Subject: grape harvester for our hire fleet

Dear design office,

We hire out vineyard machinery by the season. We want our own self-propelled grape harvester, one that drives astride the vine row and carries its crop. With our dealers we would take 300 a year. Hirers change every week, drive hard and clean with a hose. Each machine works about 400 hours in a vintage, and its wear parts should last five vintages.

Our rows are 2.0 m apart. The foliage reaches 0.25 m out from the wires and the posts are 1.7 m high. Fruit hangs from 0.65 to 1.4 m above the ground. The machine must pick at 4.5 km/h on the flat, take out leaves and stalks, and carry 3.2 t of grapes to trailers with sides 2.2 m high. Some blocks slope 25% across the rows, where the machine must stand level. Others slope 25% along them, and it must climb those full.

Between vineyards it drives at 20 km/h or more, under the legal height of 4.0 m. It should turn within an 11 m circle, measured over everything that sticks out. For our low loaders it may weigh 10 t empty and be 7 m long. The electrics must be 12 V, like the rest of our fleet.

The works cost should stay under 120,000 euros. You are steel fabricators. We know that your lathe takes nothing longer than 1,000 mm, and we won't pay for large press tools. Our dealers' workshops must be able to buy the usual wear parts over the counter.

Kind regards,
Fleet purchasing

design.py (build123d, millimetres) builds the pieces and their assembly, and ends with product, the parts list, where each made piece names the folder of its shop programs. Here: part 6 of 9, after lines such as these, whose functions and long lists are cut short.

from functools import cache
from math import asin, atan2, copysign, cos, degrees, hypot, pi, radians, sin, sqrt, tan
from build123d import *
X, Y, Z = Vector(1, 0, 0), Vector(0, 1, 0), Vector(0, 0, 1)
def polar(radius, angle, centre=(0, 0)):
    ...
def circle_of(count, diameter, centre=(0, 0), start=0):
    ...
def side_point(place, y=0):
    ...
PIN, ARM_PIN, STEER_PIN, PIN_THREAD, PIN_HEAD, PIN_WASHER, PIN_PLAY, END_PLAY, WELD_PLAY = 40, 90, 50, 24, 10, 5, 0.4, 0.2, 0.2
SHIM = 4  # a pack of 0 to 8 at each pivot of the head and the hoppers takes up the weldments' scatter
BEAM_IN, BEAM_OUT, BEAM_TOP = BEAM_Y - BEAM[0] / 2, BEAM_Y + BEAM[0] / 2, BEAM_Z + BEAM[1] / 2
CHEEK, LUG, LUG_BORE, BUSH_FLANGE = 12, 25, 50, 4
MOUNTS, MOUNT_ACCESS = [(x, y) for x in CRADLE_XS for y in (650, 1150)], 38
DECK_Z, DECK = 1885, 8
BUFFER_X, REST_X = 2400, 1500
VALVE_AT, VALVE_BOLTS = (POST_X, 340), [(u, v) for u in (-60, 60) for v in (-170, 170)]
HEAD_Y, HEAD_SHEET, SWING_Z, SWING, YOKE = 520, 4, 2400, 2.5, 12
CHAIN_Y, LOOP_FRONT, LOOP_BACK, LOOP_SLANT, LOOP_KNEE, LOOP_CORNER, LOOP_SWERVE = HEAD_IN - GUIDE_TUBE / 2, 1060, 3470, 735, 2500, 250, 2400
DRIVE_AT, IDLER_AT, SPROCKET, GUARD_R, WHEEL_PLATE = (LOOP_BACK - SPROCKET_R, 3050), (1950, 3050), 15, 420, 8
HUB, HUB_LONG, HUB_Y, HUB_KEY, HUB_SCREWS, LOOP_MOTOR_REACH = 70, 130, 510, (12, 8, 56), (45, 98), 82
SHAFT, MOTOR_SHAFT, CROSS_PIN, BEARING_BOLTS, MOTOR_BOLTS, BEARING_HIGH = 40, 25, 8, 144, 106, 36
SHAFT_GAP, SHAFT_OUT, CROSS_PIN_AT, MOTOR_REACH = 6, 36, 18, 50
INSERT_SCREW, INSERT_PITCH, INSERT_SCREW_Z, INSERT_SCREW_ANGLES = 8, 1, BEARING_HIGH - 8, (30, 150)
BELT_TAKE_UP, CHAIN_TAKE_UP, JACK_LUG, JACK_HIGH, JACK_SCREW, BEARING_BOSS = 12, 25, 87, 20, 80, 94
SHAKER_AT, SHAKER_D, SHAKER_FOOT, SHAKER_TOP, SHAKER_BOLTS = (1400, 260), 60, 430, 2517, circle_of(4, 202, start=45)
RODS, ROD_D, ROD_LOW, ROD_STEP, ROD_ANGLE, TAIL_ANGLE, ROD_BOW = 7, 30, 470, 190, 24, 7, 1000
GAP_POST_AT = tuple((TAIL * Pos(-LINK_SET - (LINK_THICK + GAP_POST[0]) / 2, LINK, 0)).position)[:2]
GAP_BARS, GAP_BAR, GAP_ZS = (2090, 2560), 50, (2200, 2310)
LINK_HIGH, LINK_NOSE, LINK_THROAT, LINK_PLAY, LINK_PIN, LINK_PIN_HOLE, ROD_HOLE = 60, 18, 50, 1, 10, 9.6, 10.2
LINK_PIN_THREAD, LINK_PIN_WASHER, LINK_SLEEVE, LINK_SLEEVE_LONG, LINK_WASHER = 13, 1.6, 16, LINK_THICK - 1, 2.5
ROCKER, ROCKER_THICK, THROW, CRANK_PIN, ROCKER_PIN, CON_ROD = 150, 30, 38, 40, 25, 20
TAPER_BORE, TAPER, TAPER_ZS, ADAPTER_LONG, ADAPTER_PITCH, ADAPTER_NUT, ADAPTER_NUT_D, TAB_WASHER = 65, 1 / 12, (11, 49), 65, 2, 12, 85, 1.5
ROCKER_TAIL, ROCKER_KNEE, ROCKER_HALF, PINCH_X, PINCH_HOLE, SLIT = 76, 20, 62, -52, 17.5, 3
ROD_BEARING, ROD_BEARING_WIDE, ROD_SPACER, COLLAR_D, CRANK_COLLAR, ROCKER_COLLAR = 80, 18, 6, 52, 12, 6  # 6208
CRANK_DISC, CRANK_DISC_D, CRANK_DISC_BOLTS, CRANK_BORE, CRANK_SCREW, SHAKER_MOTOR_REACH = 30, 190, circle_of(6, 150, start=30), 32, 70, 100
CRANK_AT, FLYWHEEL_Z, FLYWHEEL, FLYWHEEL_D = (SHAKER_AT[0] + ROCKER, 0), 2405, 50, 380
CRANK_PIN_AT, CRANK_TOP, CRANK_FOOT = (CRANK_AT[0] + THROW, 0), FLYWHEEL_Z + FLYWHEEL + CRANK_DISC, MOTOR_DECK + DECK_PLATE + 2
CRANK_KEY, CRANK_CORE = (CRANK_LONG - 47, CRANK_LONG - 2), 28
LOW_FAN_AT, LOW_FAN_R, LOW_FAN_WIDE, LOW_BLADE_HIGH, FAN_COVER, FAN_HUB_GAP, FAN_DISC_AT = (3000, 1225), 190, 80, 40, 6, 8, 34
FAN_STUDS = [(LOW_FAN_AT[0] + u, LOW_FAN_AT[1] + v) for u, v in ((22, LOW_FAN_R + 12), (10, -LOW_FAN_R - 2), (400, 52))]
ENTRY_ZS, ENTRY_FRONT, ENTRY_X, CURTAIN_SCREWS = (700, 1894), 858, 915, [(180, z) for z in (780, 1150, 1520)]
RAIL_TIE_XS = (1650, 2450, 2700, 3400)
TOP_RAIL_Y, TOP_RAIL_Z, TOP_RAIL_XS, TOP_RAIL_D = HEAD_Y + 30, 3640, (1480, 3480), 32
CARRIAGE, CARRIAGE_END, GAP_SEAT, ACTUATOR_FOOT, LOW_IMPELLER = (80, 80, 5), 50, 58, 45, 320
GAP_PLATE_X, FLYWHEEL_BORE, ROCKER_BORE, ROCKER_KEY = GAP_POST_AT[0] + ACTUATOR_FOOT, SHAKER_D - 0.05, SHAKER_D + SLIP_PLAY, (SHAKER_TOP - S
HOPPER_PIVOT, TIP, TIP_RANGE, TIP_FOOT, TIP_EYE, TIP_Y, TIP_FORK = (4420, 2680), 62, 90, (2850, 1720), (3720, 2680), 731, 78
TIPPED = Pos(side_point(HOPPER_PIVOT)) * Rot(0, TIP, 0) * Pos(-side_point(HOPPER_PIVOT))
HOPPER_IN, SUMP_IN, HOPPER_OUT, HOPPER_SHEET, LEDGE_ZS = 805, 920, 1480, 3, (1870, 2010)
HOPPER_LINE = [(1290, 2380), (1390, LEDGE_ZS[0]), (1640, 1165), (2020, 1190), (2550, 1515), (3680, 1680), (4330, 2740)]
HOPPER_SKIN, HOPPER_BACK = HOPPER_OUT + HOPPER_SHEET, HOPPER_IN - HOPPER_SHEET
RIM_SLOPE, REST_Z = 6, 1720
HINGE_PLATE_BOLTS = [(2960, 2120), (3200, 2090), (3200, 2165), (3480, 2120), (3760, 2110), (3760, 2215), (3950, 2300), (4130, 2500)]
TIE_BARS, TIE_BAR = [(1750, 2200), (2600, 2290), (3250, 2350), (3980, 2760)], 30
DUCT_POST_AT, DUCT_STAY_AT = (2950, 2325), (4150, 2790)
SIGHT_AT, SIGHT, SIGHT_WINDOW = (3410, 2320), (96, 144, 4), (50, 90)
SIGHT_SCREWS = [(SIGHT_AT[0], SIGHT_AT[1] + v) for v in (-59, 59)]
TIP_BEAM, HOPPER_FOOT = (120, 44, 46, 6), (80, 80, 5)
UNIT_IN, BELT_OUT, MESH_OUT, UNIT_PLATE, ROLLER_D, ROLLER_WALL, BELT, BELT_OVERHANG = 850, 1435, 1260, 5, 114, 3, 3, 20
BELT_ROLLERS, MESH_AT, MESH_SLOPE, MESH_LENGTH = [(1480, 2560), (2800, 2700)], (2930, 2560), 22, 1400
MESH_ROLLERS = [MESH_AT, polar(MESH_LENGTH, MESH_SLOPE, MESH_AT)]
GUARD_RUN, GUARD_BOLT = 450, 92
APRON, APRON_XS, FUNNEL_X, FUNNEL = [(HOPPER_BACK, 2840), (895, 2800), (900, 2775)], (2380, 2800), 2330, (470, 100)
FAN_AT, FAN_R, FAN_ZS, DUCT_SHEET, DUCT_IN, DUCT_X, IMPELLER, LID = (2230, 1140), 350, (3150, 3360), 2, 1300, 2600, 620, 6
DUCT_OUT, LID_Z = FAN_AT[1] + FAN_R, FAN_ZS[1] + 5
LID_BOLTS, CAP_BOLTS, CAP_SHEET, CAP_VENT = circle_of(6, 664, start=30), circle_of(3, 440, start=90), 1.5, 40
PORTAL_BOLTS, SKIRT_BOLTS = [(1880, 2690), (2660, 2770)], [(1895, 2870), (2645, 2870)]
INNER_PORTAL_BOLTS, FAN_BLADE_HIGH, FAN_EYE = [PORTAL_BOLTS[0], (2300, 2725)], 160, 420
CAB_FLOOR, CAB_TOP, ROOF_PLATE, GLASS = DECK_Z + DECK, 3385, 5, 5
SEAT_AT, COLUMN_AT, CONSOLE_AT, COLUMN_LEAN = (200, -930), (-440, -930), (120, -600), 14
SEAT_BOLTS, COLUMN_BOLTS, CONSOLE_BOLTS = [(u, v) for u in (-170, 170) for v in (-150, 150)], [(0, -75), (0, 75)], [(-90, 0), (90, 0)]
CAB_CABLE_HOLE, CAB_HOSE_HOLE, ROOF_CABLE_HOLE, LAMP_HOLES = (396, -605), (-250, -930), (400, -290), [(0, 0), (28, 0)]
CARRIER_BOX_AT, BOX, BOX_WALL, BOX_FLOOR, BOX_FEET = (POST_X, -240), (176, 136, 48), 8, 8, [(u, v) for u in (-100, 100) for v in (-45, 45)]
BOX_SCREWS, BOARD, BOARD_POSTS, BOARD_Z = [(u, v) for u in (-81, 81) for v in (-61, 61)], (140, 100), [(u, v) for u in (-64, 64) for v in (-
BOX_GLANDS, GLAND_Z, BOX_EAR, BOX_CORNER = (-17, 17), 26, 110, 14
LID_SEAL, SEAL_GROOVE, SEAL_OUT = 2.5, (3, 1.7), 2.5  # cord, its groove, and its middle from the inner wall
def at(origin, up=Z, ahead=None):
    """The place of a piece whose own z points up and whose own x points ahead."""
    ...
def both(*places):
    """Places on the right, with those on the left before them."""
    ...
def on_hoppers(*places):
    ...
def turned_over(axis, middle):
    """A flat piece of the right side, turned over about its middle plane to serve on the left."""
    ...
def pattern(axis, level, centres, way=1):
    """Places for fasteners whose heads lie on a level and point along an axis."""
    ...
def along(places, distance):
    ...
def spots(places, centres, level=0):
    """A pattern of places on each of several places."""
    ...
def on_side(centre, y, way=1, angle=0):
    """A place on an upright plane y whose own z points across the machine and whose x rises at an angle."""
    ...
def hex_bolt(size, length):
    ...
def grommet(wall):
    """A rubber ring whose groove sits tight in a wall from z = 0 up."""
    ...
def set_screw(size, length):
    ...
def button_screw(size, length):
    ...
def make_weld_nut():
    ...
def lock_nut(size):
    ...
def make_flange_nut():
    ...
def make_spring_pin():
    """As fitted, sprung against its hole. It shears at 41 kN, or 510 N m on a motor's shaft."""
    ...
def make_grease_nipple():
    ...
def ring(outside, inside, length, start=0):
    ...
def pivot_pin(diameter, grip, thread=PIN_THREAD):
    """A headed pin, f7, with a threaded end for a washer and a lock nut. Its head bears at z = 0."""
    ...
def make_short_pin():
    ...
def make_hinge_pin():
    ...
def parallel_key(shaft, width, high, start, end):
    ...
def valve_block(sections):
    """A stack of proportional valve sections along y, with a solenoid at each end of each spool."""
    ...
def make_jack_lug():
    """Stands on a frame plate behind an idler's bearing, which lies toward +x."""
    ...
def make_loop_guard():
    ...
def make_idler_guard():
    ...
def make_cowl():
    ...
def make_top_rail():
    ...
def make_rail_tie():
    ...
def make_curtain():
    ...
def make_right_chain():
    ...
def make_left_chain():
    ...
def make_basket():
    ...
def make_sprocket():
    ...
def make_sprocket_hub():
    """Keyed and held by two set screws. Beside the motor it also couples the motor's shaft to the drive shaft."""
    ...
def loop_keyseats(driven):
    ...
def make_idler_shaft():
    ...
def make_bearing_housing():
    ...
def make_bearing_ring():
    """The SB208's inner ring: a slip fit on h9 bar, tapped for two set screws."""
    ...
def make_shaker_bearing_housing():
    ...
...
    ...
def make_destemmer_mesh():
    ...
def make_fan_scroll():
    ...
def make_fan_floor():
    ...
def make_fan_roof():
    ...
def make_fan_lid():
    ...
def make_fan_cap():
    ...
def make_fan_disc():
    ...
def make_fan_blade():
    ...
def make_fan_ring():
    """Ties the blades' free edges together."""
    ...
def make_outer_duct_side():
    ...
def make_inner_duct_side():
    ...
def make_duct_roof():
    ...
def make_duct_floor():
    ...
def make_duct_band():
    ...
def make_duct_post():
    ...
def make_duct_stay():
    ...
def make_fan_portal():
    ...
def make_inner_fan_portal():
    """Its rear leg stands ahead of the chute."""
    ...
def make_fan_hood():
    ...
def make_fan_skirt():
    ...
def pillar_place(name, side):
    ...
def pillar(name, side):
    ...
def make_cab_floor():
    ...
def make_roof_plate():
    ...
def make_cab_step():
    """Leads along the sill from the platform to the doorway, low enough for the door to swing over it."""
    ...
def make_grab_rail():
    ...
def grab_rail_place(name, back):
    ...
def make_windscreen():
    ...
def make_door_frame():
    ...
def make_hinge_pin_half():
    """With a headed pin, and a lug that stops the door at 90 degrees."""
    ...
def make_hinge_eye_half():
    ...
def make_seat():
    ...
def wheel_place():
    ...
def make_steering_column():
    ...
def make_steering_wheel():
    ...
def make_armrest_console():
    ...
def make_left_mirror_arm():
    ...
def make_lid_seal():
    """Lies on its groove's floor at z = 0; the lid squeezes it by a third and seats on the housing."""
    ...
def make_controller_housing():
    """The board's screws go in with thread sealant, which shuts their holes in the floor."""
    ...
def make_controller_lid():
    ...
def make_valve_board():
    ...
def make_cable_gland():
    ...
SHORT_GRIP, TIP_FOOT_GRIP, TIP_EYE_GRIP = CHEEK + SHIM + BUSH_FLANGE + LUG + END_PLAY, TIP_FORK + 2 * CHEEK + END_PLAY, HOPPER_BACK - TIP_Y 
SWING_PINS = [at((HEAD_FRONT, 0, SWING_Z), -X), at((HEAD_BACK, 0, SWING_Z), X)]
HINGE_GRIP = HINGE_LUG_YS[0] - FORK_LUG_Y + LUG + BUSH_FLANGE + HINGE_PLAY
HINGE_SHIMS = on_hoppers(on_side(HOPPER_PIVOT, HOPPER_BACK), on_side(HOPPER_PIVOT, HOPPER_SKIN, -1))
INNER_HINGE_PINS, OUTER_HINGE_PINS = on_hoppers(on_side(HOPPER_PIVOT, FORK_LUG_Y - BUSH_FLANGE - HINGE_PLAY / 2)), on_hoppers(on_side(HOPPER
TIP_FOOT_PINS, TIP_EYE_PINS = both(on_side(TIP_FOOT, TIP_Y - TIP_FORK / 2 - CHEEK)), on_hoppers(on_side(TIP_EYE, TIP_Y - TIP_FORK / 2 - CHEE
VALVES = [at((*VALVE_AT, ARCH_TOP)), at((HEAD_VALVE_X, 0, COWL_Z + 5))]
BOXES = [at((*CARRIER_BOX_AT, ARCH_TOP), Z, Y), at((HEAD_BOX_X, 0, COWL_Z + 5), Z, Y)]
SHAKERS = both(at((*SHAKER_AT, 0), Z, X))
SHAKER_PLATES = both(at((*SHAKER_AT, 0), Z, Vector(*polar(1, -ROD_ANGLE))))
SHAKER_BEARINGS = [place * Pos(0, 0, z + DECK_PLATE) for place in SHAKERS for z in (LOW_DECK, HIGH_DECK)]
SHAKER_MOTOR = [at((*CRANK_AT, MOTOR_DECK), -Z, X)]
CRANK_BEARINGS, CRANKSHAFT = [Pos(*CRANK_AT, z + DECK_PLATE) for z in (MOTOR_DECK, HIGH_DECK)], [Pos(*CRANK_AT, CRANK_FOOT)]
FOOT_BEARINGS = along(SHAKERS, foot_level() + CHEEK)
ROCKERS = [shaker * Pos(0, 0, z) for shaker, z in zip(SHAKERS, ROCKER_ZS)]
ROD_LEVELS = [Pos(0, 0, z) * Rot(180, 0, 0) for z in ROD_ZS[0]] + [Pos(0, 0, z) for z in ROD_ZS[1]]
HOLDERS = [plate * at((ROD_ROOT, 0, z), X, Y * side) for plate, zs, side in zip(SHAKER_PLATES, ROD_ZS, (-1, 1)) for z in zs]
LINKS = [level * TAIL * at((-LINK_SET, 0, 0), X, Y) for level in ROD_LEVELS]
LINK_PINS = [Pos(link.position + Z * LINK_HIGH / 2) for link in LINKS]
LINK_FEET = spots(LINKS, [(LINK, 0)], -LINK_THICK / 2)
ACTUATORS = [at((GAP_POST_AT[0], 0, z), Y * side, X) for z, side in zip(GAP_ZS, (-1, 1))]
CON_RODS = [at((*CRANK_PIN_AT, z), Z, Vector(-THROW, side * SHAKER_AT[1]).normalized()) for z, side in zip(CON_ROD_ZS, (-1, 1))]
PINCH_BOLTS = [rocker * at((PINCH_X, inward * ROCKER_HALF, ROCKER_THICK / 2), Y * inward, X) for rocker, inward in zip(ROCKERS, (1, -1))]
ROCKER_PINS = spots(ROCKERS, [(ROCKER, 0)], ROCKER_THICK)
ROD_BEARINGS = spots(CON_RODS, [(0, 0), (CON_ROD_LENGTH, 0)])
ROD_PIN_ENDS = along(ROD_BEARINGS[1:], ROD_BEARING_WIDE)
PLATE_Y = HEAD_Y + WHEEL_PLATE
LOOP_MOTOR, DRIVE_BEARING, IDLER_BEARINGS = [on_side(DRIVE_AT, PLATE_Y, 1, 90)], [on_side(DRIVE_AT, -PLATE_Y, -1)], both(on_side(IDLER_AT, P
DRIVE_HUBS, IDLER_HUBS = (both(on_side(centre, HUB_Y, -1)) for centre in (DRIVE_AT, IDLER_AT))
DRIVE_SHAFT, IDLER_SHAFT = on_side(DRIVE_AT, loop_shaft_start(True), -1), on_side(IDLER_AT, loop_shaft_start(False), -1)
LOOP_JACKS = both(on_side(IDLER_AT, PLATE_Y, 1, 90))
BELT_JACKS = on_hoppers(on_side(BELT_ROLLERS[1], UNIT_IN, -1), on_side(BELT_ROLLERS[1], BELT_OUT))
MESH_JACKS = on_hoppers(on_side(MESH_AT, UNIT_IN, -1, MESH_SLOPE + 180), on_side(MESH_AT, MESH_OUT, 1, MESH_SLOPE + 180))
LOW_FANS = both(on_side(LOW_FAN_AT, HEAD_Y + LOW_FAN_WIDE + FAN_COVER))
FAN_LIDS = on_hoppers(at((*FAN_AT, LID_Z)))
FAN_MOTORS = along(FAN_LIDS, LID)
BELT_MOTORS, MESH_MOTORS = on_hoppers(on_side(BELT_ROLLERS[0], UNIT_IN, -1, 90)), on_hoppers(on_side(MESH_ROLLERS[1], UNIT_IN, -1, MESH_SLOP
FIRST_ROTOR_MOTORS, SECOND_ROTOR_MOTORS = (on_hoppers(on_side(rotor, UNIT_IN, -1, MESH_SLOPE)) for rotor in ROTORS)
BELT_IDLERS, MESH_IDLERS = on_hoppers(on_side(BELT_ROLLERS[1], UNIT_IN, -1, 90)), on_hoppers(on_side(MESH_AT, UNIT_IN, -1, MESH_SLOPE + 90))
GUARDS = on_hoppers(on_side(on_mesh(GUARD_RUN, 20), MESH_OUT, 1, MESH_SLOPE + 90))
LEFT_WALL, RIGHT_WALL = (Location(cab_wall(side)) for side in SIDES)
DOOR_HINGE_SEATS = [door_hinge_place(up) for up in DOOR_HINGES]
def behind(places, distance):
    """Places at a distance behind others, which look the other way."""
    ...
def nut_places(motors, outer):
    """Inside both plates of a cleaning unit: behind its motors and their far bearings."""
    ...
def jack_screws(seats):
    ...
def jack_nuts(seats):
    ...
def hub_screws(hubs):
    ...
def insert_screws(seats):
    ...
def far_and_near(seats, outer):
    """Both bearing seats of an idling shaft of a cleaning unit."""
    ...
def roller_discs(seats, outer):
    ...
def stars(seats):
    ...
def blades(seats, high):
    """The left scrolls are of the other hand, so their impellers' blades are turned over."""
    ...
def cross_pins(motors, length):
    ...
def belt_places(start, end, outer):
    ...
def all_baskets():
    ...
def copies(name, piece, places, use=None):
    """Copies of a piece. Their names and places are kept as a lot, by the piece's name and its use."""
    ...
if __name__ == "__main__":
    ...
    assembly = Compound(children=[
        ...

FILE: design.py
        *copies("Hub key", parallel_key(SHAFT, *HUB_KEY[:2], 0, HUB_KEY[2]), [DRIVE_SHAFT * Pos(0, 0, z) for z, _ in loop_keyseats(True)], "drive"),  # Hub key
        *copies("Set screw M10x16", set_screw(10, 16), hub_screws(DRIVE_HUBS), "drive"),  # Set screw M10x16
        *copies("Sprocket", make_sprocket(), both(on_side(IDLER_AT, CHAIN_Y)), "idler"),  # Sprocket
        *copies("Idler shaft", make_idler_shaft(), [IDLER_SHAFT]),  # Idler shaft
        *copies("Sprocket hub", make_sprocket_hub(), IDLER_HUBS, "idler"),  # Sprocket hub
        *copies("Hub key", parallel_key(SHAFT, *HUB_KEY[:2], 0, HUB_KEY[2]), [IDLER_SHAFT * Pos(0, 0, z) for z, _ in loop_keyseats(False)], "idler"),  # Hub key
        *copies("Set screw M10x16", set_screw(10, 16), hub_screws(IDLER_HUBS), "idler"),  # Set screw M10x16
        *copies("Loop guard", make_loop_guard(), both(Pos(side_point(DRIVE_AT, HEAD_Y - 150)))),  # Loop guard
        *copies("Idler guard", make_idler_guard(), both(Pos(side_point(IDLER_AT, HEAD_Y - 150)))),  # Idler guard
        *copies("Top rail", make_top_rail(), both(Pos(0, TOP_RAIL_Y, 0))),  # Top rail
        *copies("Rail tie", make_rail_tie(), [Pos(x, 0, TOP_RAIL_Z) for x in RAIL_TIE_XS]),  # Rail tie
        *copies("Cowl", make_cowl(), [Location()]),  # Cowl
        *copies("Bearing housing", make_bearing_housing(), DRIVE_BEARING, "loop drive"),  # Bearing housing
        *copies("Bearing ring", make_bearing_ring(), DRIVE_BEARING, "loop drive"),  # Bearing ring
        *copies("Insert screw", set_screw(INSERT_SCREW, INSERT_SCREW), insert_screws(DRIVE_BEARING), "loop drive"),  # Insert screw
        *copies("Bolt M10x20", hex_bolt(10, 20), spots(DRIVE_BEARING, circle_of(2, BEARING_BOLTS), 14), "loop drive bearing"),  # Bolt M10x20
        *copies("Bearing housing", make_bearing_housing(), IDLER_BEARINGS, "loop idler"),  # Bearing housing
        *copies("Bearing ring", make_bearing_ring(), IDLER_BEARINGS, "loop idler"),  # Bearing ring
        *copies("Insert screw", set_screw(INSERT_SCREW, INSERT_SCREW), insert_screws(IDLER_BEARINGS), "loop idler"),  # Insert screw
        *copies("Bolt M10x35", hex_bolt(10, 35), spots(IDLER_BEARINGS, circle_of(2, BEARING_BOLTS), 14), "loop idler bearing"),  # Bolt M10x35
        *copies("Flange nut", make_flange_nut(), behind(spots(IDLER_BEARINGS, circle_of(2, BEARING_BOLTS)), WHEEL_PLATE), "loop idler"),  # Flange nut
        *copies("Jack lug", make_jack_lug(), spots(LOOP_JACKS, [(-JACK_LUG, 0)]), "loop"),  # Jack lug
        *copies("Bolt M10x80", hex_bolt(10, JACK_SCREW), jack_screws(LOOP_JACKS), "loop jacks"),  # Bolt M10x80
        *copies("Lock nut M10", lock_nut(10), jack_nuts(LOOP_JACKS), "loop jacks"),  # Lock nut M10
        *copies("Loop motor", hydraulic_motor(170, shaft=SHAFT), LOOP_MOTOR, "loop"),  # Loop motor
        *copies("Loop motor shaft", keyed_motor_shaft(SHAFT, LOOP_MOTOR_REACH, *HUB_KEY[:2], 63), [on_side(DRIVE_AT, PLATE_Y)], "loop"),  # Loop motor shaft
        *copies("Bolt M10x20", hex_bolt(10, 20), spots(LOOP_MOTOR, circle_of(2, MOTOR_BOLTS), 14), "loop motor"),  # Bolt M10x20
        *copies("Shaker shaft", make_shaker_shaft(), along(SHAKERS, SHAKER_FOOT)),  # Shaker shaft
        *copies("Foot journal", make_foot_journal(), along(SHAKERS, SHAKER_FOOT)),  # Foot journal
        *copies("Bearing housing", make_bearing_housing(), FOOT_BEARINGS, "shaker foot"),  # Bearing housing
        *copies("Bearing ring", make_bearing_ring(), FOOT_BEARINGS, "shaker foot"),  # Bearing ring
        *copies("Insert screw", set_screw(INSERT_SCREW, INSERT_SCREW), insert_screws(FOOT_BEARINGS), "shaker foot"),  # Insert screw
        *copies("Bolt M10x25", hex_bolt(10, 25), spots(FOOT_BEARINGS, circle_of(2, BEARING_BOLTS), 14), "shaker foot"),  # Bolt M10x25
        *copies("Shaker plate", make_shaker_plate(), SHAKER_PLATES),  # Shaker plate
        *copies("Rod holder", make_rod_holder(), HOLDERS),  # Rod holder

        *copies("Adapter bearing housing", make_adapter_bearing_housing(), SHAKER_BEARINGS),  # Adapter bearing housing
        *copies("Adapter bearing ring", make_adapter_bearing_ring(), SHAKER_BEARINGS),  # Adapter bearing ring
        *copies("Adapter sleeve", make_adapter_sleeve(), SHAKER_BEARINGS),  # Adapter sleeve
        *copies("Adapter nut", make_adapter_nut(), along(SHAKER_BEARINGS, TAPER_ZS[1])),  # Adapter nut
        *copies("Bolt M16x35", hex_bolt(16, 35), spots(SHAKER_BEARINGS, SHAKER_BOLTS, 20), "shaker bearings"),  # Bolt M16x35
        *copies("Rocker key", parallel_key(SHAKER_D, 18, 11, *ROCKER_KEY), along(SHAKERS, SHAKER_FOOT)),  # Rocker key
        *copies("Shaker bearing housing", make_shaker_bearing_housing(), CRANK_BEARINGS, "crank"),  # Shaker bearing housing
        *copies("Shaker bearing ring", ring(78, SHAKER_D - 0.02, 60), CRANK_BEARINGS, "crank"),  # Shaker bearing ring
        *copies("Bolt M16x35", hex_bolt(16, 35), spots(CRANK_BEARINGS, SHAKER_BOLTS, 20), "crank bearings"),  # Bolt M16x35
        *copies("Crankshaft", make_crankshaft(), CRANKSHAFT),  # Crankshaft
        *copies("Flywheel key", parallel_key(SHAKER_D, 18, 11, *CRANK_KEY), CRANKSHAFT),  # Flywheel key
        *copies("Shaker motor", hydraulic_motor(190, 13.5, CRANK_BORE), SHAKER_MOTOR),  # Shaker motor
        *copies("Shaker motor shaft", keyed_motor_shaft(CRANK_BORE, SHAKER_MOTOR_REACH, 10, 8, 45), [SHAKER_MOTOR[0] * Rot(0, 0, 180)]),  # Shaker motor shaft
        *copies("Set screw M10x16", set_screw(10, 16), [CRANKSHAFT[0] * at((CRANK_BORE / 2 + 16, 0, CRANK_SCREW), X)], "crank"),  # Set screw M10x16
        *copies("Bolt M12x25", hex_bolt(12, 25), spots(SHAKER_MOTOR, circle_of(2, MOTOR_BOLTS), 14), "shaker motor"),  # Bolt M12x25
        *copies("Flywheel", make_flywheel(), [Pos(*CRANK_AT, FLYWHEEL_Z)]),  # Flywheel
        *copies("Crank disc", make_crank_disc(), [Pos(*CRANK_AT, FLYWHEEL_Z + FLYWHEEL)]),  # Crank disc
        *copies("Bolt M12x50", hex_bolt(12, 50), spots([Pos(*CRANK_AT, CRANK_TOP)], CRANK_DISC_BOLTS)),  # Bolt M12x50
        *copies("Rocker", make_rocker(), ROCKERS),  # Rocker
        *copies("Bolt M16x150", hex_bolt(16, 150), PINCH_BOLTS),  # Bolt M16x150
        *copies("Lock nut M16", lock_nut(16), behind(PINCH_BOLTS, 2 * ROCKER_HALF)),  # Lock nut M16
        *copies("Crank spacer", ring(COLLAR_D, CRANK_PIN + 0.2, ROD_SPACER), along(ROD_BEARINGS[:1], ROD_BEARING_WIDE)),  # Crank spacer
        *copies("Con rod", make_con_rod(), CON_RODS),  # Con rod
        *copies("Rod bearing", make_rod_bearing(), ROD_BEARINGS),  # Rod bearing
        *copies("Rod bearing ring", make_rod_bearing_ring(), ROD_BEARINGS),  # Rod bearing ring
        *copies("Crank pin", make_crank_pin(), [Pos(*CRANK_PIN_AT, CRANK_TOP)]),  # Crank pin
        *copies("Rocker pin", make_rocker_pin(), ROCKER_PINS),  # Rocker pin
        *copies("Pin cap", ring(44, 14, 4), ROD_PIN_ENDS),  # Pin cap
        *copies("Bolt M12x25", hex_bolt(12, 25), along(ROD_PIN_ENDS, 4), "rod pins"),  # Bolt M12x25
        *copies("Gap actuator", make_gap_actuator(), ACTUATORS),  # Gap actuator
        *copies("Gap actuator rod", make_gap_actuator_rod(), ACTUATORS),  # Gap actuator rod
        *copies("Bolt M10x20", hex_bolt(10, 20), pattern("X", GAP_PLATE_X + 6, [(y, z) for z in GAP_ZS for y in (-70, 70)]), "actuators"),  # Bolt M10x20
        *copies("Bolt M12x25", hex_bolt(12, 25), along(ACTUATORS, GAP_POST_AT[1] - CARRIAGE[1] / 2 + CARRIAGE[2]), "carriages"),  # Bolt M12x25
        *copies("Bow rod", make_bow_rod(), ROD_LEVELS),  # Bow rod
        *copies("Bolt M10x12", hex_bolt(10, 12), [holder * at((ROD_D / 2 + 12, 0, 60), X) for holder in HOLDERS], "rods"),  # Bolt M10x12
        *copies("Rod link", make_rod_link(), LINKS),  # Rod link
        *copies("Link sleeve", ring(LINK_SLEEVE, 10.5, LINK_SLEEVE_LONG), LINK_FEET),  # Link sleeve
        *copies("Link washer", ring(30, 10.5, LINK_WASHER), along(LINK_FEET, LINK_SLEEVE_LONG)),  # Link washer
        *copies("Bolt M10x35", hex_bolt(10, 35), along(LINK_FEET, LINK_SLEEVE_LONG + LINK_WASHER), "links"),  # Bolt M10x35
        *copies("Link pin", make_link_pin(), LINK_PINS),  # Link pin
        *copies("Washer M8", ring(16, 8.4, LINK_PIN_WASHER), behind(LINK_PINS, LINK_HIGH)),  # Washer M8
        *copies("Lock nut M8", lock_nut(8), behind(LINK_PINS, LINK_HIGH + LINK_PIN_WASHER)),  # Lock nut M8
        *copies("Left chain", make_left_chain(), [Location()]),  # Left chain
        *copies("Right chain", make_right_chain(), [Location()]),  # Right chain
        *copies("Basket", make_basket(), all_baskets()),  # Basket
        *copies("Curtain", make_curtain(), [Pos(ENTRY_X + 2, 0, 0) * turn for turn in (turned_over("X", 2.5), Location())]),  # Curtain
        *copies("Screw M6x16", button_screw(6, 16), both(*pattern("X", ENTRY_X, CURTAIN_SCREWS, -1)), "curtains"),  # Screw M6x16
        *copies("Lock nut M6", lock_nut(6), both(*pattern("X", ENTRY_X + 7, CURTAIN_SCREWS)), "curtains"),  # Lock nut M6
        *copies("Head valves", valve_block(4), VALVES[1:]),  # Head valves
        *copies("Bolt M10x20", hex_bolt(10, 20), spots(VALVES[1:], VALVE_BOLTS, 12), "head valves"),  # Bolt M10x20
        *copies("Controller housing", make_controller_housing(), BOXES[1:], "head"),  # Controller housing
        *copies("Board spacer", ring(8, 4.3, BOARD_Z - BOX_FLOOR), spots(BOXES[1:], BOARD_POSTS, BOX_FLOOR), "head"),  # Board spacer
        *copies("Valve board", make_valve_board(), along(BOXES[1:], BOARD_Z), "head"),  # Valve board
        *copies("Screw M4x12", button_screw(4, 12), spots(BOXES[1:], BOARD_POSTS, BOARD_Z + 1.6), "head board"),  # Screw M4x12
        *copies("Cable gland", make_cable_gland(), [box * at((end * BOX[0] / 2, v, GLAND_Z), X * end) for box in BOXES[1:] for end in (-1, 1) for v in BOX_GLANDS], "head"),  # Cable gland
        *copies("Lid seal", make_lid_seal(), along(BOXES[1:], BOX[2] - SEAL_GROOVE[1]), "head"),  # Lid seal
        *copies("Controller lid", make_controller_lid(), along(BOXES[1:], BOX[2]), "head"),  # Controller lid
        *copies("Screw M4x12", button_screw(4, 12), spots(BOXES[1:], BOX_SCREWS, BOX[2] + 3), "head lid"),  # Screw M4x12
        *copies("Bolt M6x16", hex_bolt(6, 16), spots(BOXES[1:], BOX_FEET, BOX_FLOOR), "head controller"),  # Bolt M6x16
        *copies("Pivot shim", ring(63, PIN + 0.2, SHIM), along(SWING_PINS, YOKE), "head swing"),  # Pivot shim
        *copies("Short pin", make_short_pin(), SWING_PINS, "head swing"),  # Short pin
        *copies("Pin washer", ring(72, 25, PIN_WASHER), along(SWING_PINS, SHORT_GRIP), "head swing"),  # Pin washer
        *copies("Lock nut M24", lock_nut(24), along(SWING_PINS, SHORT_GRIP + PIN_WASHER), "head swing"),  # Lock nut M24
        *copies("Grease nipple", make_grease_nipple(), along(SWING_PINS, SHORT_GRIP + 1.6 * PIN_THREAD), "head swing"),  # Grease nipple
        *copies("Low fan cover", make_low_fan_cover(), both(Pos(0, HEAD_Y + LOW_FAN_WIDE + FAN_COVER / 2, 0))),  # Low fan cover
        *copies("Fan motor", hydraulic_motor(110), LOW_FANS, "lower fan"),  # Fan motor
        *copies("Fan motor shaft", motor_shaft(MOTOR_REACH, SHAFT_GAP + CROSS_PIN_AT), LOW_FANS, "lower fan"),  # Fan motor shaft
        *copies("Bolt M10x20", hex_bolt(10, 20), spots(LOW_FANS, circle_of(2, MOTOR_BOLTS), 14), "lower fan motor"),  # Bolt M10x20
        *copies("Fan hub", make_fan_hub(), behind(LOW_FANS, FAN_HUB_GAP), "lower fan"),  # Fan hub
        *copies("Low fan disc", make_low_fan_disc(), behind(LOW_FANS, FAN_DISC_AT)),  # Low fan disc
        *copies("Low fan blade", make_low_fan_blade(), blades(behind(LOW_FANS, FAN_DISC_AT + 4), LOW_BLADE_HIGH)),  # Low fan blade
        *copies("Cross pin 50", ring(CROSS_PIN, 0, 50), cross_pins(LOW_FANS, 50), "lower fan"),  # Cross pin 50
        *copies("Bolt M8x20", hex_bolt(8, 20), both(*pattern("Y", HEAD_Y + LOW_FAN_WIDE + FAN_COVER, FAN_STUDS)), "lower fans"),  # Bolt M8x20
        *copies("Left hopper floor", make_left_hopper_floor(), [Location()]),  # Left hopper floor
        *copies("Right hopper floor", make_right_hopper_floor(), [TIPPED]),  # Right hopper floor
        *copies("Left inner wall", make_left_inner_wall(), [Location()]),  # Left inner wall
        *copies("Right inner wall", make_right_inner_wall(), [TIPPED]),  # Right inner wall
        *copies("Hopper wall", make_hopper_wall(), on_hoppers(Pos(0, HOPPER_OUT + HOPPER_SHEET / 2, 0))),  # Hopper wall
        *copies("Sight glass", make_sight_glass(), on_hoppers(Pos(0, HOPPER_SKIN + SIGHT[2] / 2, 0))),  # Sight glass
        *copies("Screw M6x16", button_screw(6, 16), on_hoppers(*pattern("Y", HOPPER_SKIN + SIGHT[2], SIGHT_SCREWS)), "sight glasses"),  # Screw M6x16
        *copies("Lock nut M6", lock_nut(6), on_hoppers(*pattern("Y", HOPPER_OUT, SIGHT_SCREWS, -1)), "sight glasses"),  # Lock nut M6
        *copies("Hopper back", make_hopper_back(), on_hoppers(hopper_back_place())),  # Hopper back
        *copies("Rim rail", make_rim_rail(), on_hoppers(at(side_point(polar(1350, RIM_SLOPE, HOPPER_LINE[0]), HOPPER_SKIN) - Z * 4, side_point(polar(1, RIM_SLOPE + 90)), Y))),  # Rim rail
        *copies("Wall rib", make_wall_rib(), on_hoppers(at((2130, HOPPER_SKIN, 2110), side_point(polar(1, 92)), Y))),  # Wall rib
        *copies("Inner hinge plate", make_inner_hinge_plate(), on_hoppers(Pos(0, HOPPER_BACK - CHEEK / 2, 0))),  # Inner hinge plate
        *copies("Tipping boss", make_tipping_boss(), on_hoppers(on_side(TIP_EYE, TIP_Y + TIP_FORK / 2))),  # Tipping boss
        *copies("Tipping stub", make_tipping_stub(), on_hoppers(at((TIP_EYE[0], TIP_Y - TIP_FORK / 2, TIP_EYE[1] + 125), Z, Y))),  # Tipping stub
        *copies("Tipping cheek", make_tipping_cheek(), on_hoppers(Pos(0, TIP_Y - (TIP_FORK + CHEEK) / 2, 0))),  # Tipping cheek
        *copies("Tipping beam", make_tipping_beam(), on_hoppers(Pos(0, (HOPPER_BACK + HOPPER_OUT) / 2, 0))),  # Tipping beam
        *copies("Hopper foot", make_hopper_foot(), on_hoppers(at((REST_X, BEAM_IN + 10, REST_Z + HOPPER_FOOT[1] / 2), Z, Y))),  # Hopper foot
        *copies("Outer hinge plate", make_outer_hinge_plate(), on_hoppers(Pos(0, HOPPER_SKIN + CHEEK / 2, 0))),  # Outer hinge plate
        *copies("Bolt M10x30", hex_bolt(10, 30), on_hoppers(*pattern("Y", HOPPER_SKIN + CHEEK, HINGE_PLATE_BOLTS)), "hinge plates"),  # Bolt M10x30
        *copies("Lock nut M10", lock_nut(10), on_hoppers(*pattern("Y", HOPPER_OUT, HINGE_PLATE_BOLTS, -1)), "hinge plates"),  # Lock nut M10
        *copies("Tie bar", make_tie_bar(), on_hoppers(*pattern("Y", HOPPER_IN, TIE_BARS[:2])), "belt"),  # Tie bar
        *copies("Inner belt side", make_inner_belt_side(), on_hoppers(Pos(0, UNIT_IN + UNIT_PLATE / 2, 0))),  # Inner belt side
        *copies("Outer belt side", make_outer_belt_side(), on_hoppers(Pos(0, BELT_OUT - UNIT_PLATE / 2, 0))),  # Outer belt side
        *copies("Weld nut M10", make_weld_nut(), nut_places([BELT_MOTORS], BELT_OUT), "belt unit"),  # Weld nut M10
        *copies("Weld nut M10", make_weld_nut(), on_hoppers(*pattern("Y", BELT_OUT - UNIT_PLATE, PORTAL_BOLTS, -1), *pattern("Y", UNIT_IN + UNIT_PLATE, INNER_PORTAL_BOLTS)), "portals"),  # Weld nut M10
        *copies("Belt drive shaft", make_belt_drive_shaft(), behind(BELT_MOTORS, SHAFT_GAP), "belt drive"),  # Belt drive shaft
        *copies("Belt roller", make_belt_roller(), behind(BELT_MOTORS, 45), "belt drive"),  # Belt roller
        *copies("Roller disc", make_roller_disc(), roller_discs(BELT_MOTORS, BELT_OUT), "belt drive"),  # Roller disc
        *copies("Belt idler shaft", make_belt_idler_shaft(), behind(BELT_IDLERS, -SHAFT_OUT), "belt idler"),  # Belt idler shaft
        *copies("Belt roller", make_belt_roller(), behind(BELT_IDLERS, 45), "belt idler"),  # Belt roller
        *copies("Roller disc", make_roller_disc(), roller_discs(BELT_IDLERS, BELT_OUT), "belt idler"),  # Roller disc
        *copies("Bearing housing", make_bearing_housing(), behind(BELT_MOTORS, BELT_OUT - UNIT_IN), "belt drive"),  # Bearing housing
        *copies("Bearing ring", make_bearing_ring(), behind(BELT_MOTORS, BELT_OUT - UNIT_IN), "belt drive"),  # Bearing ring
        *copies("Insert screw", set_screw(INSERT_SCREW, INSERT_SCREW), insert_screws(behind(BELT_MOTORS, BELT_OUT - UNIT_IN)), "belt drive"),  # Insert screw
        *copies("Bolt M10x30", hex_bolt(10, 30), spots(behind(BELT_MOTORS, BELT_OUT - UNIT_IN), circle_of(2, BEARING_BOLTS), 14), "belt drive bearing"),  # Bolt M10x30
        *copies("Bearing housing", make_bearing_housing(), far_and_near(BELT_IDLERS, BELT_OUT), "belt idler"),  # Bearing housing
        *copies("Bearing ring", make_bearing_ring(), far_and_near(BELT_IDLERS, BELT_OUT), "belt idler"),  # Bearing ring
        *copies("Insert screw", set_screw(INSERT_SCREW, INSERT_SCREW), insert_screws(far_and_near(BELT_IDLERS, BELT_OUT)), "belt idler"),  # Insert screw
        *copies("Bolt M10x35", hex_bolt(10, 35), spots(far_and_near(BELT_IDLERS, BELT_OUT), circle_of(2, BEARING_BOLTS), 14), "belt idler bearing"),  # Bolt M10x35
        *copies("Flange nut", make_flange_nut(), behind(spots(far_and_near(BELT_IDLERS, BELT_OUT), circle_of(2, BEARING_BOLTS)), UNIT_PLATE), "belt idler"),  # Flange nut
        *copies("Jack lug", make_jack_lug(), spots(BELT_JACKS, [(-JACK_LUG, 0)]), "belt"),  # Jack lug
        *copies("Bolt M10x80", hex_bolt(10, JACK_SCREW), jack_screws(BELT_JACKS), "belt jacks"),  # Bolt M10x80
        *copies("Lock nut M10", lock_nut(10), jack_nuts(BELT_JACKS), "belt jacks"),  # Lock nut M10
        *copies("Orbital motor", hydraulic_motor(150), BELT_MOTORS, "belt"),  # Orbital motor
        *copies("Orbital motor shaft", motor_shaft(MOTOR_REACH, SHAFT_GAP + CROSS_PIN_AT), BELT_MOTORS, "belt"),  # Orbital motor shaft
        *copies("Bolt M10x30", hex_bolt(10, 30), spots(BELT_MOTORS, circle_of(2, MOTOR_BOLTS), 14), "belt motor"),  # Bolt M10x30
        *copies("Cross pin 40", make_spring_pin(), cross_pins(BELT_MOTORS, 40), "belt"),  # Cross pin 40
        *copies("Cleaning belt", make_cleaning_belt(), belt_places(*BELT_ROLLERS, BELT_OUT)),  # Cleaning belt
        *copies("Apron", make_apron(), [turned_over("X", sum(APRON_XS) / 2), TIPPED]),  # Apron
        *copies("Funnel", make_funnel(), on_hoppers(funnel_place())),  # Funnel
        *copies("Tie bar", make_tie_bar(), on_hoppers(*pattern("Y", HOPPER_IN, TIE_BARS[2:])), "destemmer"),  # Tie bar
        *copies("Inner destemmer side", make_inner_destemmer_side(), on_hoppers(Pos(0, UNIT_IN + UNIT_PLATE / 2, 0))),  # Inner destemmer side
        *copies("Outer destemmer side", make_outer_destemmer_side(), on_hoppers(Pos(0, MESH_OUT - UNIT_PLATE / 2, 0))),  # Outer destemmer side
        *copies("Weld nut M10", make_weld_nut(), nut_places([MESH_MOTORS, FIRST_ROTOR_MOTORS, SECOND_ROTOR_MOTORS], MESH_OUT), "destemmer"),  # Weld nut M10
        *copies("Rotor shaft", make_rotor_shaft(), behind(FIRST_ROTOR_MOTORS, SHAFT_GAP), "first rotor"),  # Rotor shaft
        *copies("Finger star", make_finger_star(), stars(FIRST_ROTOR_MOTORS), "first rotor"),  # Finger star
        *copies("Rotor shaft", make_rotor_shaft(), behind(SECOND_ROTOR_MOTORS, SHAFT_GAP), "second rotor"),  # Rotor shaft
        *copies("Finger star", make_finger_star(), stars(SECOND_ROTOR_MOTORS), "second rotor"),  # Finger star
        *copies("Destemmer cover", make_destemmer_cover(), on_hoppers(Pos(0, (UNIT_IN + MESH_OUT) / 2, 0))),  # Destemmer cover
        *copies("Rotor shaft", make_rotor_shaft(), behind(MESH_MOTORS, SHAFT_GAP), "mesh drive"),  # Rotor shaft
        *copies("Mesh roller", make_mesh_roller(), behind(MESH_MOTORS, 45), "mesh drive"),  # Mesh roller
        *copies("Roller disc", make_roller_disc(), roller_discs(MESH_MOTORS, MESH_OUT), "mesh drive"),  # Roller disc
        *copies("Mesh idler shaft", make_mesh_idler_shaft(), behind(MESH_IDLERS, -SHAFT_OUT), "mesh idler"),  # Mesh idler shaft
        *copies("Mesh roller", make_mesh_roller(), behind(MESH_IDLERS, 45), "mesh idler"),  # Mesh roller
        *copies("Roller disc", make_roller_disc(), roller_discs(MESH_IDLERS, MESH_OUT), "mesh idler"),  # Roller disc
        *copies("Bearing housing", make_bearing_housing(), behind(MESH_MOTORS, MESH_OUT - UNIT_IN), "mesh drive"),  # Bearing housing
        *copies("Bearing ring", make_bearing_ring(), behind(MESH_MOTORS, MESH_OUT - UNIT_IN), "mesh drive"),  # Bearing ring
        *copies("Insert screw", set_screw(INSERT_SCREW, INSERT_SCREW), insert_screws(behind(MESH_MOTORS, MESH_OUT - UNIT_IN)), "mesh drive"),  # Insert screw
        *copies("Bolt M10x30", hex_bolt(10, 30), spots(behind(MESH_MOTORS, MESH_OUT - UNIT_IN), circle_of(2, BEARING_BOLTS), 14), "mesh drive bearing"),  # Bolt M10x30
        *copies("Orbital motor", hydraulic_motor(150), MESH_MOTORS, "mesh drive"),  # Orbital motor
        *copies("Orbital motor shaft", motor_shaft(MOTOR_REACH, SHAFT_GAP + CROSS_PIN_AT), MESH_MOTORS, "mesh drive"),  # Orbital motor shaft
        *copies("Bolt M10x30", hex_bolt(10, 30), spots(MESH_MOTORS, circle_of(2, MOTOR_BOLTS), 14), "mesh drive motor"),  # Bolt M10x30
        *copies("Cross pin 40", make_spring_pin(), cross_pins(MESH_MOTORS, 40), "mesh drive"),  # Cross pin 40
        *copies("Bearing housing", make_bearing_housing(), behind(FIRST_ROTOR_MOTORS, MESH_OUT - UNIT_IN), "first rotor"),  # Bearing housing
        *copies("Bearing ring", make_bearing_ring(), behind(FIRST_ROTOR_MOTORS, MESH_OUT - UNIT_IN), "first rotor"),  # Bearing ring
        *copies("Insert screw", set_screw(INSERT_SCREW, INSERT_SCREW), insert_screws(behind(FIRST_ROTOR_MOTORS, MESH_OUT - UNIT_IN)), "first rotor"),  # Insert screw
        *copies("Bolt M10x30", hex_bolt(10, 30), spots(behind(FIRST_ROTOR_MOTORS, MESH_OUT - UNIT_IN), circle_of(2, BEARING_BOLTS), 14), "first rotor bearing"),  # Bolt M10x30
        *copies("Orbital motor", hydraulic_motor(150), FIRST_ROTOR_MOTORS, "first rotor"),  # Orbital motor
        *copies("Orbital motor shaft", motor_shaft(MOTOR_REACH, SHAFT_GAP + CROSS_PIN_AT), FIRST_ROTOR_MOTORS, "first rotor"),  # Orbital motor shaft
        *copies("Bolt M10x30", hex_bolt(10, 30), spots(FIRST_ROTOR_MOTORS, circle_of(2, MOTOR_BOLTS), 14), "first rotor motor"),  # Bolt M10x30
        *copies("Cross pin 40", make_spring_pin(), cross_pins(FIRST_ROTOR_MOTORS, 40), "first rotor"),  # Cross pin 40
        *copies("Bearing housing", make_bearing_housing(), behind(SECOND_ROTOR_MOTORS, MESH_OUT - UNIT_IN), "second rotor"),  # Bearing housing
        *copies("Bearing ring", make_bearing_ring(), behind(SECOND_ROTOR_MOTORS, MESH_OUT - UNIT_IN), "second rotor"),  # Bearing ring
        *copies("Insert screw", set_screw(INSERT_SCREW, INSERT_SCREW), insert_screws(behind(SECOND_ROTOR_MOTORS, MESH_OUT - UNIT_IN)), "second rotor"),  # Insert screw
        *copies("Bolt M10x30", hex_bolt(10, 30), spots(behind(SECOND_ROTOR_MOTORS, MESH_OUT - UNIT_IN), circle_of(2, BEARING_BOLTS), 14), "second rotor bearing"),  # Bolt M10x30
        *copies("Orbital motor", hydraulic_motor(150), SECOND_ROTOR_MOTORS, "second rotor"),  # Orbital motor
        *copies("Orbital motor shaft", motor_shaft(MOTOR_REACH, SHAFT_GAP + CROSS_PIN_AT), SECOND_ROTOR_MOTORS, "second rotor"),  # Orbital motor shaft
        *copies("Bolt M10x30", hex_bolt(10, 30), spots(SECOND_ROTOR_MOTORS, circle_of(2, MOTOR_BOLTS), 14), "second rotor motor"),  # Bolt M10x30
        *copies("Cross pin 40", make_spring_pin(), cross_pins(SECOND_ROTOR_MOTORS, 40), "second rotor"),  # Cross pin 40
        *copies("Bearing housing", make_bearing_housing(), far_and_near(MESH_IDLERS, MESH_OUT), "mesh idler"),  # Bearing housing
        *copies("Bearing ring", make_bearing_ring(), far_and_near(MESH_IDLERS, MESH_OUT), "mesh idler"),  # Bearing ring
        *copies("Insert screw", set_screw(INSERT_SCREW, INSERT_SCREW), insert_screws(far_and_near(MESH_IDLERS, MESH_OUT)), "mesh idler"),  # Insert screw
        *copies("Bolt M10x35", hex_bolt(10, 35), spots(far_and_near(MESH_IDLERS, MESH_OUT), circle_of(2, BEARING_BOLTS), 14), "mesh idler bearing"),  # Bolt M10x35
        *copies("Flange nut", make_flange_nut(), behind(spots(far_and_near(MESH_IDLERS, MESH_OUT), circle_of(2, BEARING_BOLTS)), UNIT_PLATE), "mesh idler"),  # Flange nut
        *copies("Jack lug", make_jack_lug(), spots(MESH_JACKS, [(-JACK_LUG, 0)]), "mesh"),  # Jack lug
        *copies("Bolt M10x80", hex_bolt(10, JACK_SCREW), jack_screws(MESH_JACKS), "mesh jacks"),  # Bolt M10x80
        *copies("Lock nut M10", lock_nut(10), jack_nuts(MESH_JACKS), "mesh jacks"),  # Lock nut M10
        *copies("Destemmer mesh", make_destemmer_mesh(), belt_places(*MESH_ROLLERS, MESH_OUT)),  # Destemmer mesh

        *copies("Destemmer guard", make_destemmer_guard(), GUARDS),  # Destemmer guard
        *copies("Screw M8x10", button_screw(8, 10), spots(GUARDS, [(u, v) for u in (-GUARD_BOLT, GUARD_BOLT) for v in (-230, 230)], 2), "guards"),  # Screw M8x10
        *copies("Bolt M10x20", hex_bolt(10, 20), on_hoppers(*pattern("Y", HOPPER_SKIN, TIE_BARS), *pattern("Y", HOPPER_BACK, TIE_BARS, -1)), "tie bars"),  # Bolt M10x20
        *copies("Fan floor", make_fan_floor(), [turned_over("Z", FAN_ZS[0] - 1.5), TIPPED]),  # Fan floor
        *copies("Fan scroll", make_fan_scroll(), [turned_over("Z", sum(FAN_ZS) / 2), TIPPED]),  # Fan scroll
        *copies("Fan roof", make_fan_roof(), [turned_over("Z", (FAN_ZS[1] + LID_Z) / 2), TIPPED]),  # Fan roof
        *copies("Outer duct side", make_outer_duct_side(), on_hoppers(Pos(0, DUCT_OUT - DUCT_SHEET / 2, 0))),  # Outer duct side
        *copies("Duct floor", make_duct_floor(), on_hoppers(Pos(0, (DUCT_IN + DUCT_OUT - DUCT_SHEET) / 2, 0))),  # Duct floor
        *copies("Duct roof", make_duct_roof(), on_hoppers(Pos(0, (DUCT_IN + DUCT_OUT - DUCT_SHEET) / 2, 0))),  # Duct roof
        *copies("Inner duct side", make_inner_duct_side(), on_hoppers(Pos(0, DUCT_IN - DUCT_SHEET / 2, 0))),  # Inner duct side
        *copies("Duct band", make_duct_band(), on_hoppers(Pos(0, DUCT_OUT + 1, 0))),  # Duct band
        *copies("Fan hood", make_fan_hood(), on_hoppers(Pos(*FAN_AT, 0))),  # Fan hood
        *copies("Fan portal", make_fan_portal(), on_hoppers(Pos(0, BELT_OUT + 4, 0))),  # Fan portal
        *copies("Inner fan portal", make_inner_fan_portal(), on_hoppers(Pos(0, UNIT_IN - 4, 0))),  # Inner fan portal
        *copies("Duct post", make_duct_post(), on_hoppers(Pos(0, HOPPER_OUT - 4, 0))),  # Duct post
        *copies("Duct stay", make_duct_stay(), on_hoppers(Pos(0, HOPPER_OUT - 4, 0))),  # Duct stay
        *copies("Fan skirt", make_fan_skirt(), on_hoppers(Pos(0, BELT_OUT + 10, 0))),  # Fan skirt
        *copies("Screw M8x12", button_screw(8, 12), on_hoppers(*pattern("Y", BELT_OUT + 12, SKIRT_BOLTS)), "fan skirts"),  # Screw M8x12
        *copies("Bolt M10x25", hex_bolt(10, 25), on_hoppers(*pattern("Y", BELT_OUT + 8, PORTAL_BOLTS), *pattern("Y", UNIT_IN - 8, INNER_PORTAL_BOLTS, -1)), "portals"),  # Bolt M10x25
        *copies("Bolt M10x12", hex_bolt(10, 12), on_hoppers(*pattern("Y", HOPPER_SKIN, [DUCT_POST_AT, DUCT_STAY_AT])), "duct stays"),  # Bolt M10x12
        *copies("Fan lid", make_fan_lid(), FAN_LIDS),  # Fan lid
        *copies("Fan motor", hydraulic_motor(110), FAN_MOTORS, "upper fan"),  # Fan motor
        *copies("Fan motor shaft", motor_shaft(MOTOR_REACH, SHAFT_GAP + CROSS_PIN_AT), FAN_MOTORS, "upper fan"),  # Fan motor shaft
        *copies("Bolt M10x20", hex_bolt(10, 20), spots(FAN_MOTORS, circle_of(2, MOTOR_BOLTS), 14), "upper fan motor"),  # Bolt M10x20
        *copies("Fan hub", make_fan_hub(), behind(FAN_MOTORS, FAN_HUB_GAP), "upper fan"),  # Fan hub
        *copies("Fan disc", make_fan_disc(), behind(FAN_MOTORS, FAN_DISC_AT)),  # Fan disc
        *copies("Fan blade", make_fan_blade(), blades(behind(FAN_MOTORS, FAN_DISC_AT + 4), FAN_BLADE_HIGH)),  # Fan blade
        *copies("Fan ring", make_fan_ring(), behind(FAN_MOTORS, FAN_DISC_AT + 4 + FAN_BLADE_HIGH)),  # Fan ring
        *copies("Cross pin 50", ring(CROSS_PIN, 0, 50), cross_pins(FAN_MOTORS, 50), "upper fan"),  # Cross pin 50
        *copies("Fan cap", make_fan_cap(), FAN_MOTORS),  # Fan cap
        *copies("Screw M8x10", button_screw(8, 10), spots(FAN_MOTORS, CAP_BOLTS, CAP_SHEET), "fan caps"),  # Screw M8x10
        *copies("Bolt M8x12", hex_bolt(8, 12), spots(FAN_LIDS, LID_BOLTS, LID), "fan lids"),  # Bolt M8x12
        *copies("Pivot shim", ring(63, PIN + 0.2, SHIM), HINGE_SHIMS, "hopper hinge"),  # Pivot shim
        *copies("Short pin", make_short_pin(), OUTER_HINGE_PINS, "hopper hinge"),  # Short pin
        *copies("Pin washer", ring(72, 25, PIN_WASHER), along(OUTER_HINGE_PINS, SHORT_GRIP), "hopper hinge"),  # Pin washer
        *copies("Lock nut M24", lock_nut(24), along(OUTER_HINGE_PINS, SHORT_GRIP + PIN_WASHER), "hopper hinge"),  # Lock nut M24
        *copies("Grease nipple", make_grease_nipple(), along(OUTER_HINGE_PINS, SHORT_GRIP + 1.6 * PIN_THREAD), "hopper hinge"),  # Grease nipple
        *copies("Hinge pin", make_hinge_pin(), INNER_HINGE_PINS),  # Hinge pin
        *copies("Pin washer", ring(72, 25, PIN_WASHER), along(INNER_HINGE_PINS, HINGE_GRIP), "hinge pin"),  # Pin washer
        *copies("Lock nut M24", lock_nut(24), along(INNER_HINGE_PINS, HINGE_GRIP + PIN_WASHER), "hinge pin"),  # Lock nut M24
        *copies("Grease nipple", make_grease_nipple(), [end for pin in INNER_HINGE_PINS for end in (*behind([pin], PIN_HEAD), *along([pin], HINGE_GRIP + 1.6 * PIN_THREAD))], "hinge pin"),  # Grease nipple
        *copies("Tipping eye pin", pivot_pin(PIN, TIP_EYE_GRIP), TIP_EYE_PINS),  # Tipping eye pin
        *copies("Pin washer", ring(72, 25, PIN_WASHER), along(TIP_EYE_PINS, TIP_EYE_GRIP), "tipping eye pin"),  # Pin washer
        *copies("Lock nut M24", lock_nut(24), along(TIP_EYE_PINS, TIP_EYE_GRIP + PIN_WASHER), "tipping eye pin"),  # Lock nut M24
        *copies("Cab floor", make_cab_floor(), [Location()]),  # Cab floor
        *copies("Left front pillar", pillar("front", "left"), [pillar_place("front", "left")]),  # Left front pillar
        *copies("Left door pillar", pillar("door", "left"), [pillar_place("door", "left")]),  # Left door pillar
        *copies("Left rear pillar", pillar("rear", "left"), [pillar_place("rear", "left")]),  # Left rear pillar
        *copies("Right front pillar", pillar("front", "right"), [pillar_place("front", "right")]),  # Right front pillar
        *copies("Right rear pillar", pillar("rear", "right"), [pillar_place("rear", "right")]),  # Right rear pillar
        *copies("Roof plate", make_roof_plate(), [Location()]),  # Roof plate
        *copies("Left mirror arm", make_left_mirror_arm(), [Location()]),  # Left mirror arm
        *copies("Cab step", make_cab_step(), [Location()]),  # Cab step
        *copies("Grab rail", make_grab_rail(), [grab_rail_place("door", 2), grab_rail_place("rear", 15)]),  # Grab rail
        *copies("Door frame", make_door_frame(), [LEFT_WALL]),  # Door frame
        *copies("Hinge pin half", make_hinge_pin_half(), DOOR_HINGE_SEATS),  # Hinge pin half
        *copies("Hinge eye half", make_hinge_eye_half(), DOOR_HINGE_SEATS),  # Hinge eye half
        *copies("Bolt M16x30", hex_bolt(16, 30), pattern("Z", CAB_FLOOR, [(x, -y) for x, y in MOUNTS]), "cab"),  # Bolt M16x30
        *copies("Seat", make_seat(), [Pos(*SEAT_AT, CAB_FLOOR)]),  # Seat
        *copies("Steering column", make_steering_column(), [Pos(*COLUMN_AT, CAB_FLOOR)]),  # Steering column
        *copies("Steering wheel", make_steering_wheel(), [wheel_place()]),  # Steering wheel
        *copies("Armrest console", make_armrest_console(), [Pos(*CONSOLE_AT, CAB_FLOOR)]),  # Armrest console
        *copies("Bolt M10x16", hex_bolt(10, 16), [Pos(x + u, y + v, CAB_FLOOR + 10) for (x, y), bolts in ((SEAT_AT, SEAT_BOLTS), (COLUMN_AT, COLUMN_BOLTS), (CONSOLE_AT, CONSOLE_BOLTS)) for u, v in bolts], "cab fittings"),  # Bolt M10x16
        *copies("Floor grommet", grommet(DECK), pattern("Z", DECK_Z, [CAB_CABLE_HOLE, CAB_HOSE_HOLE])),  # Floor grommet
        *copies("Windscreen", make_windscreen(), [Location()]),  # Windscreen
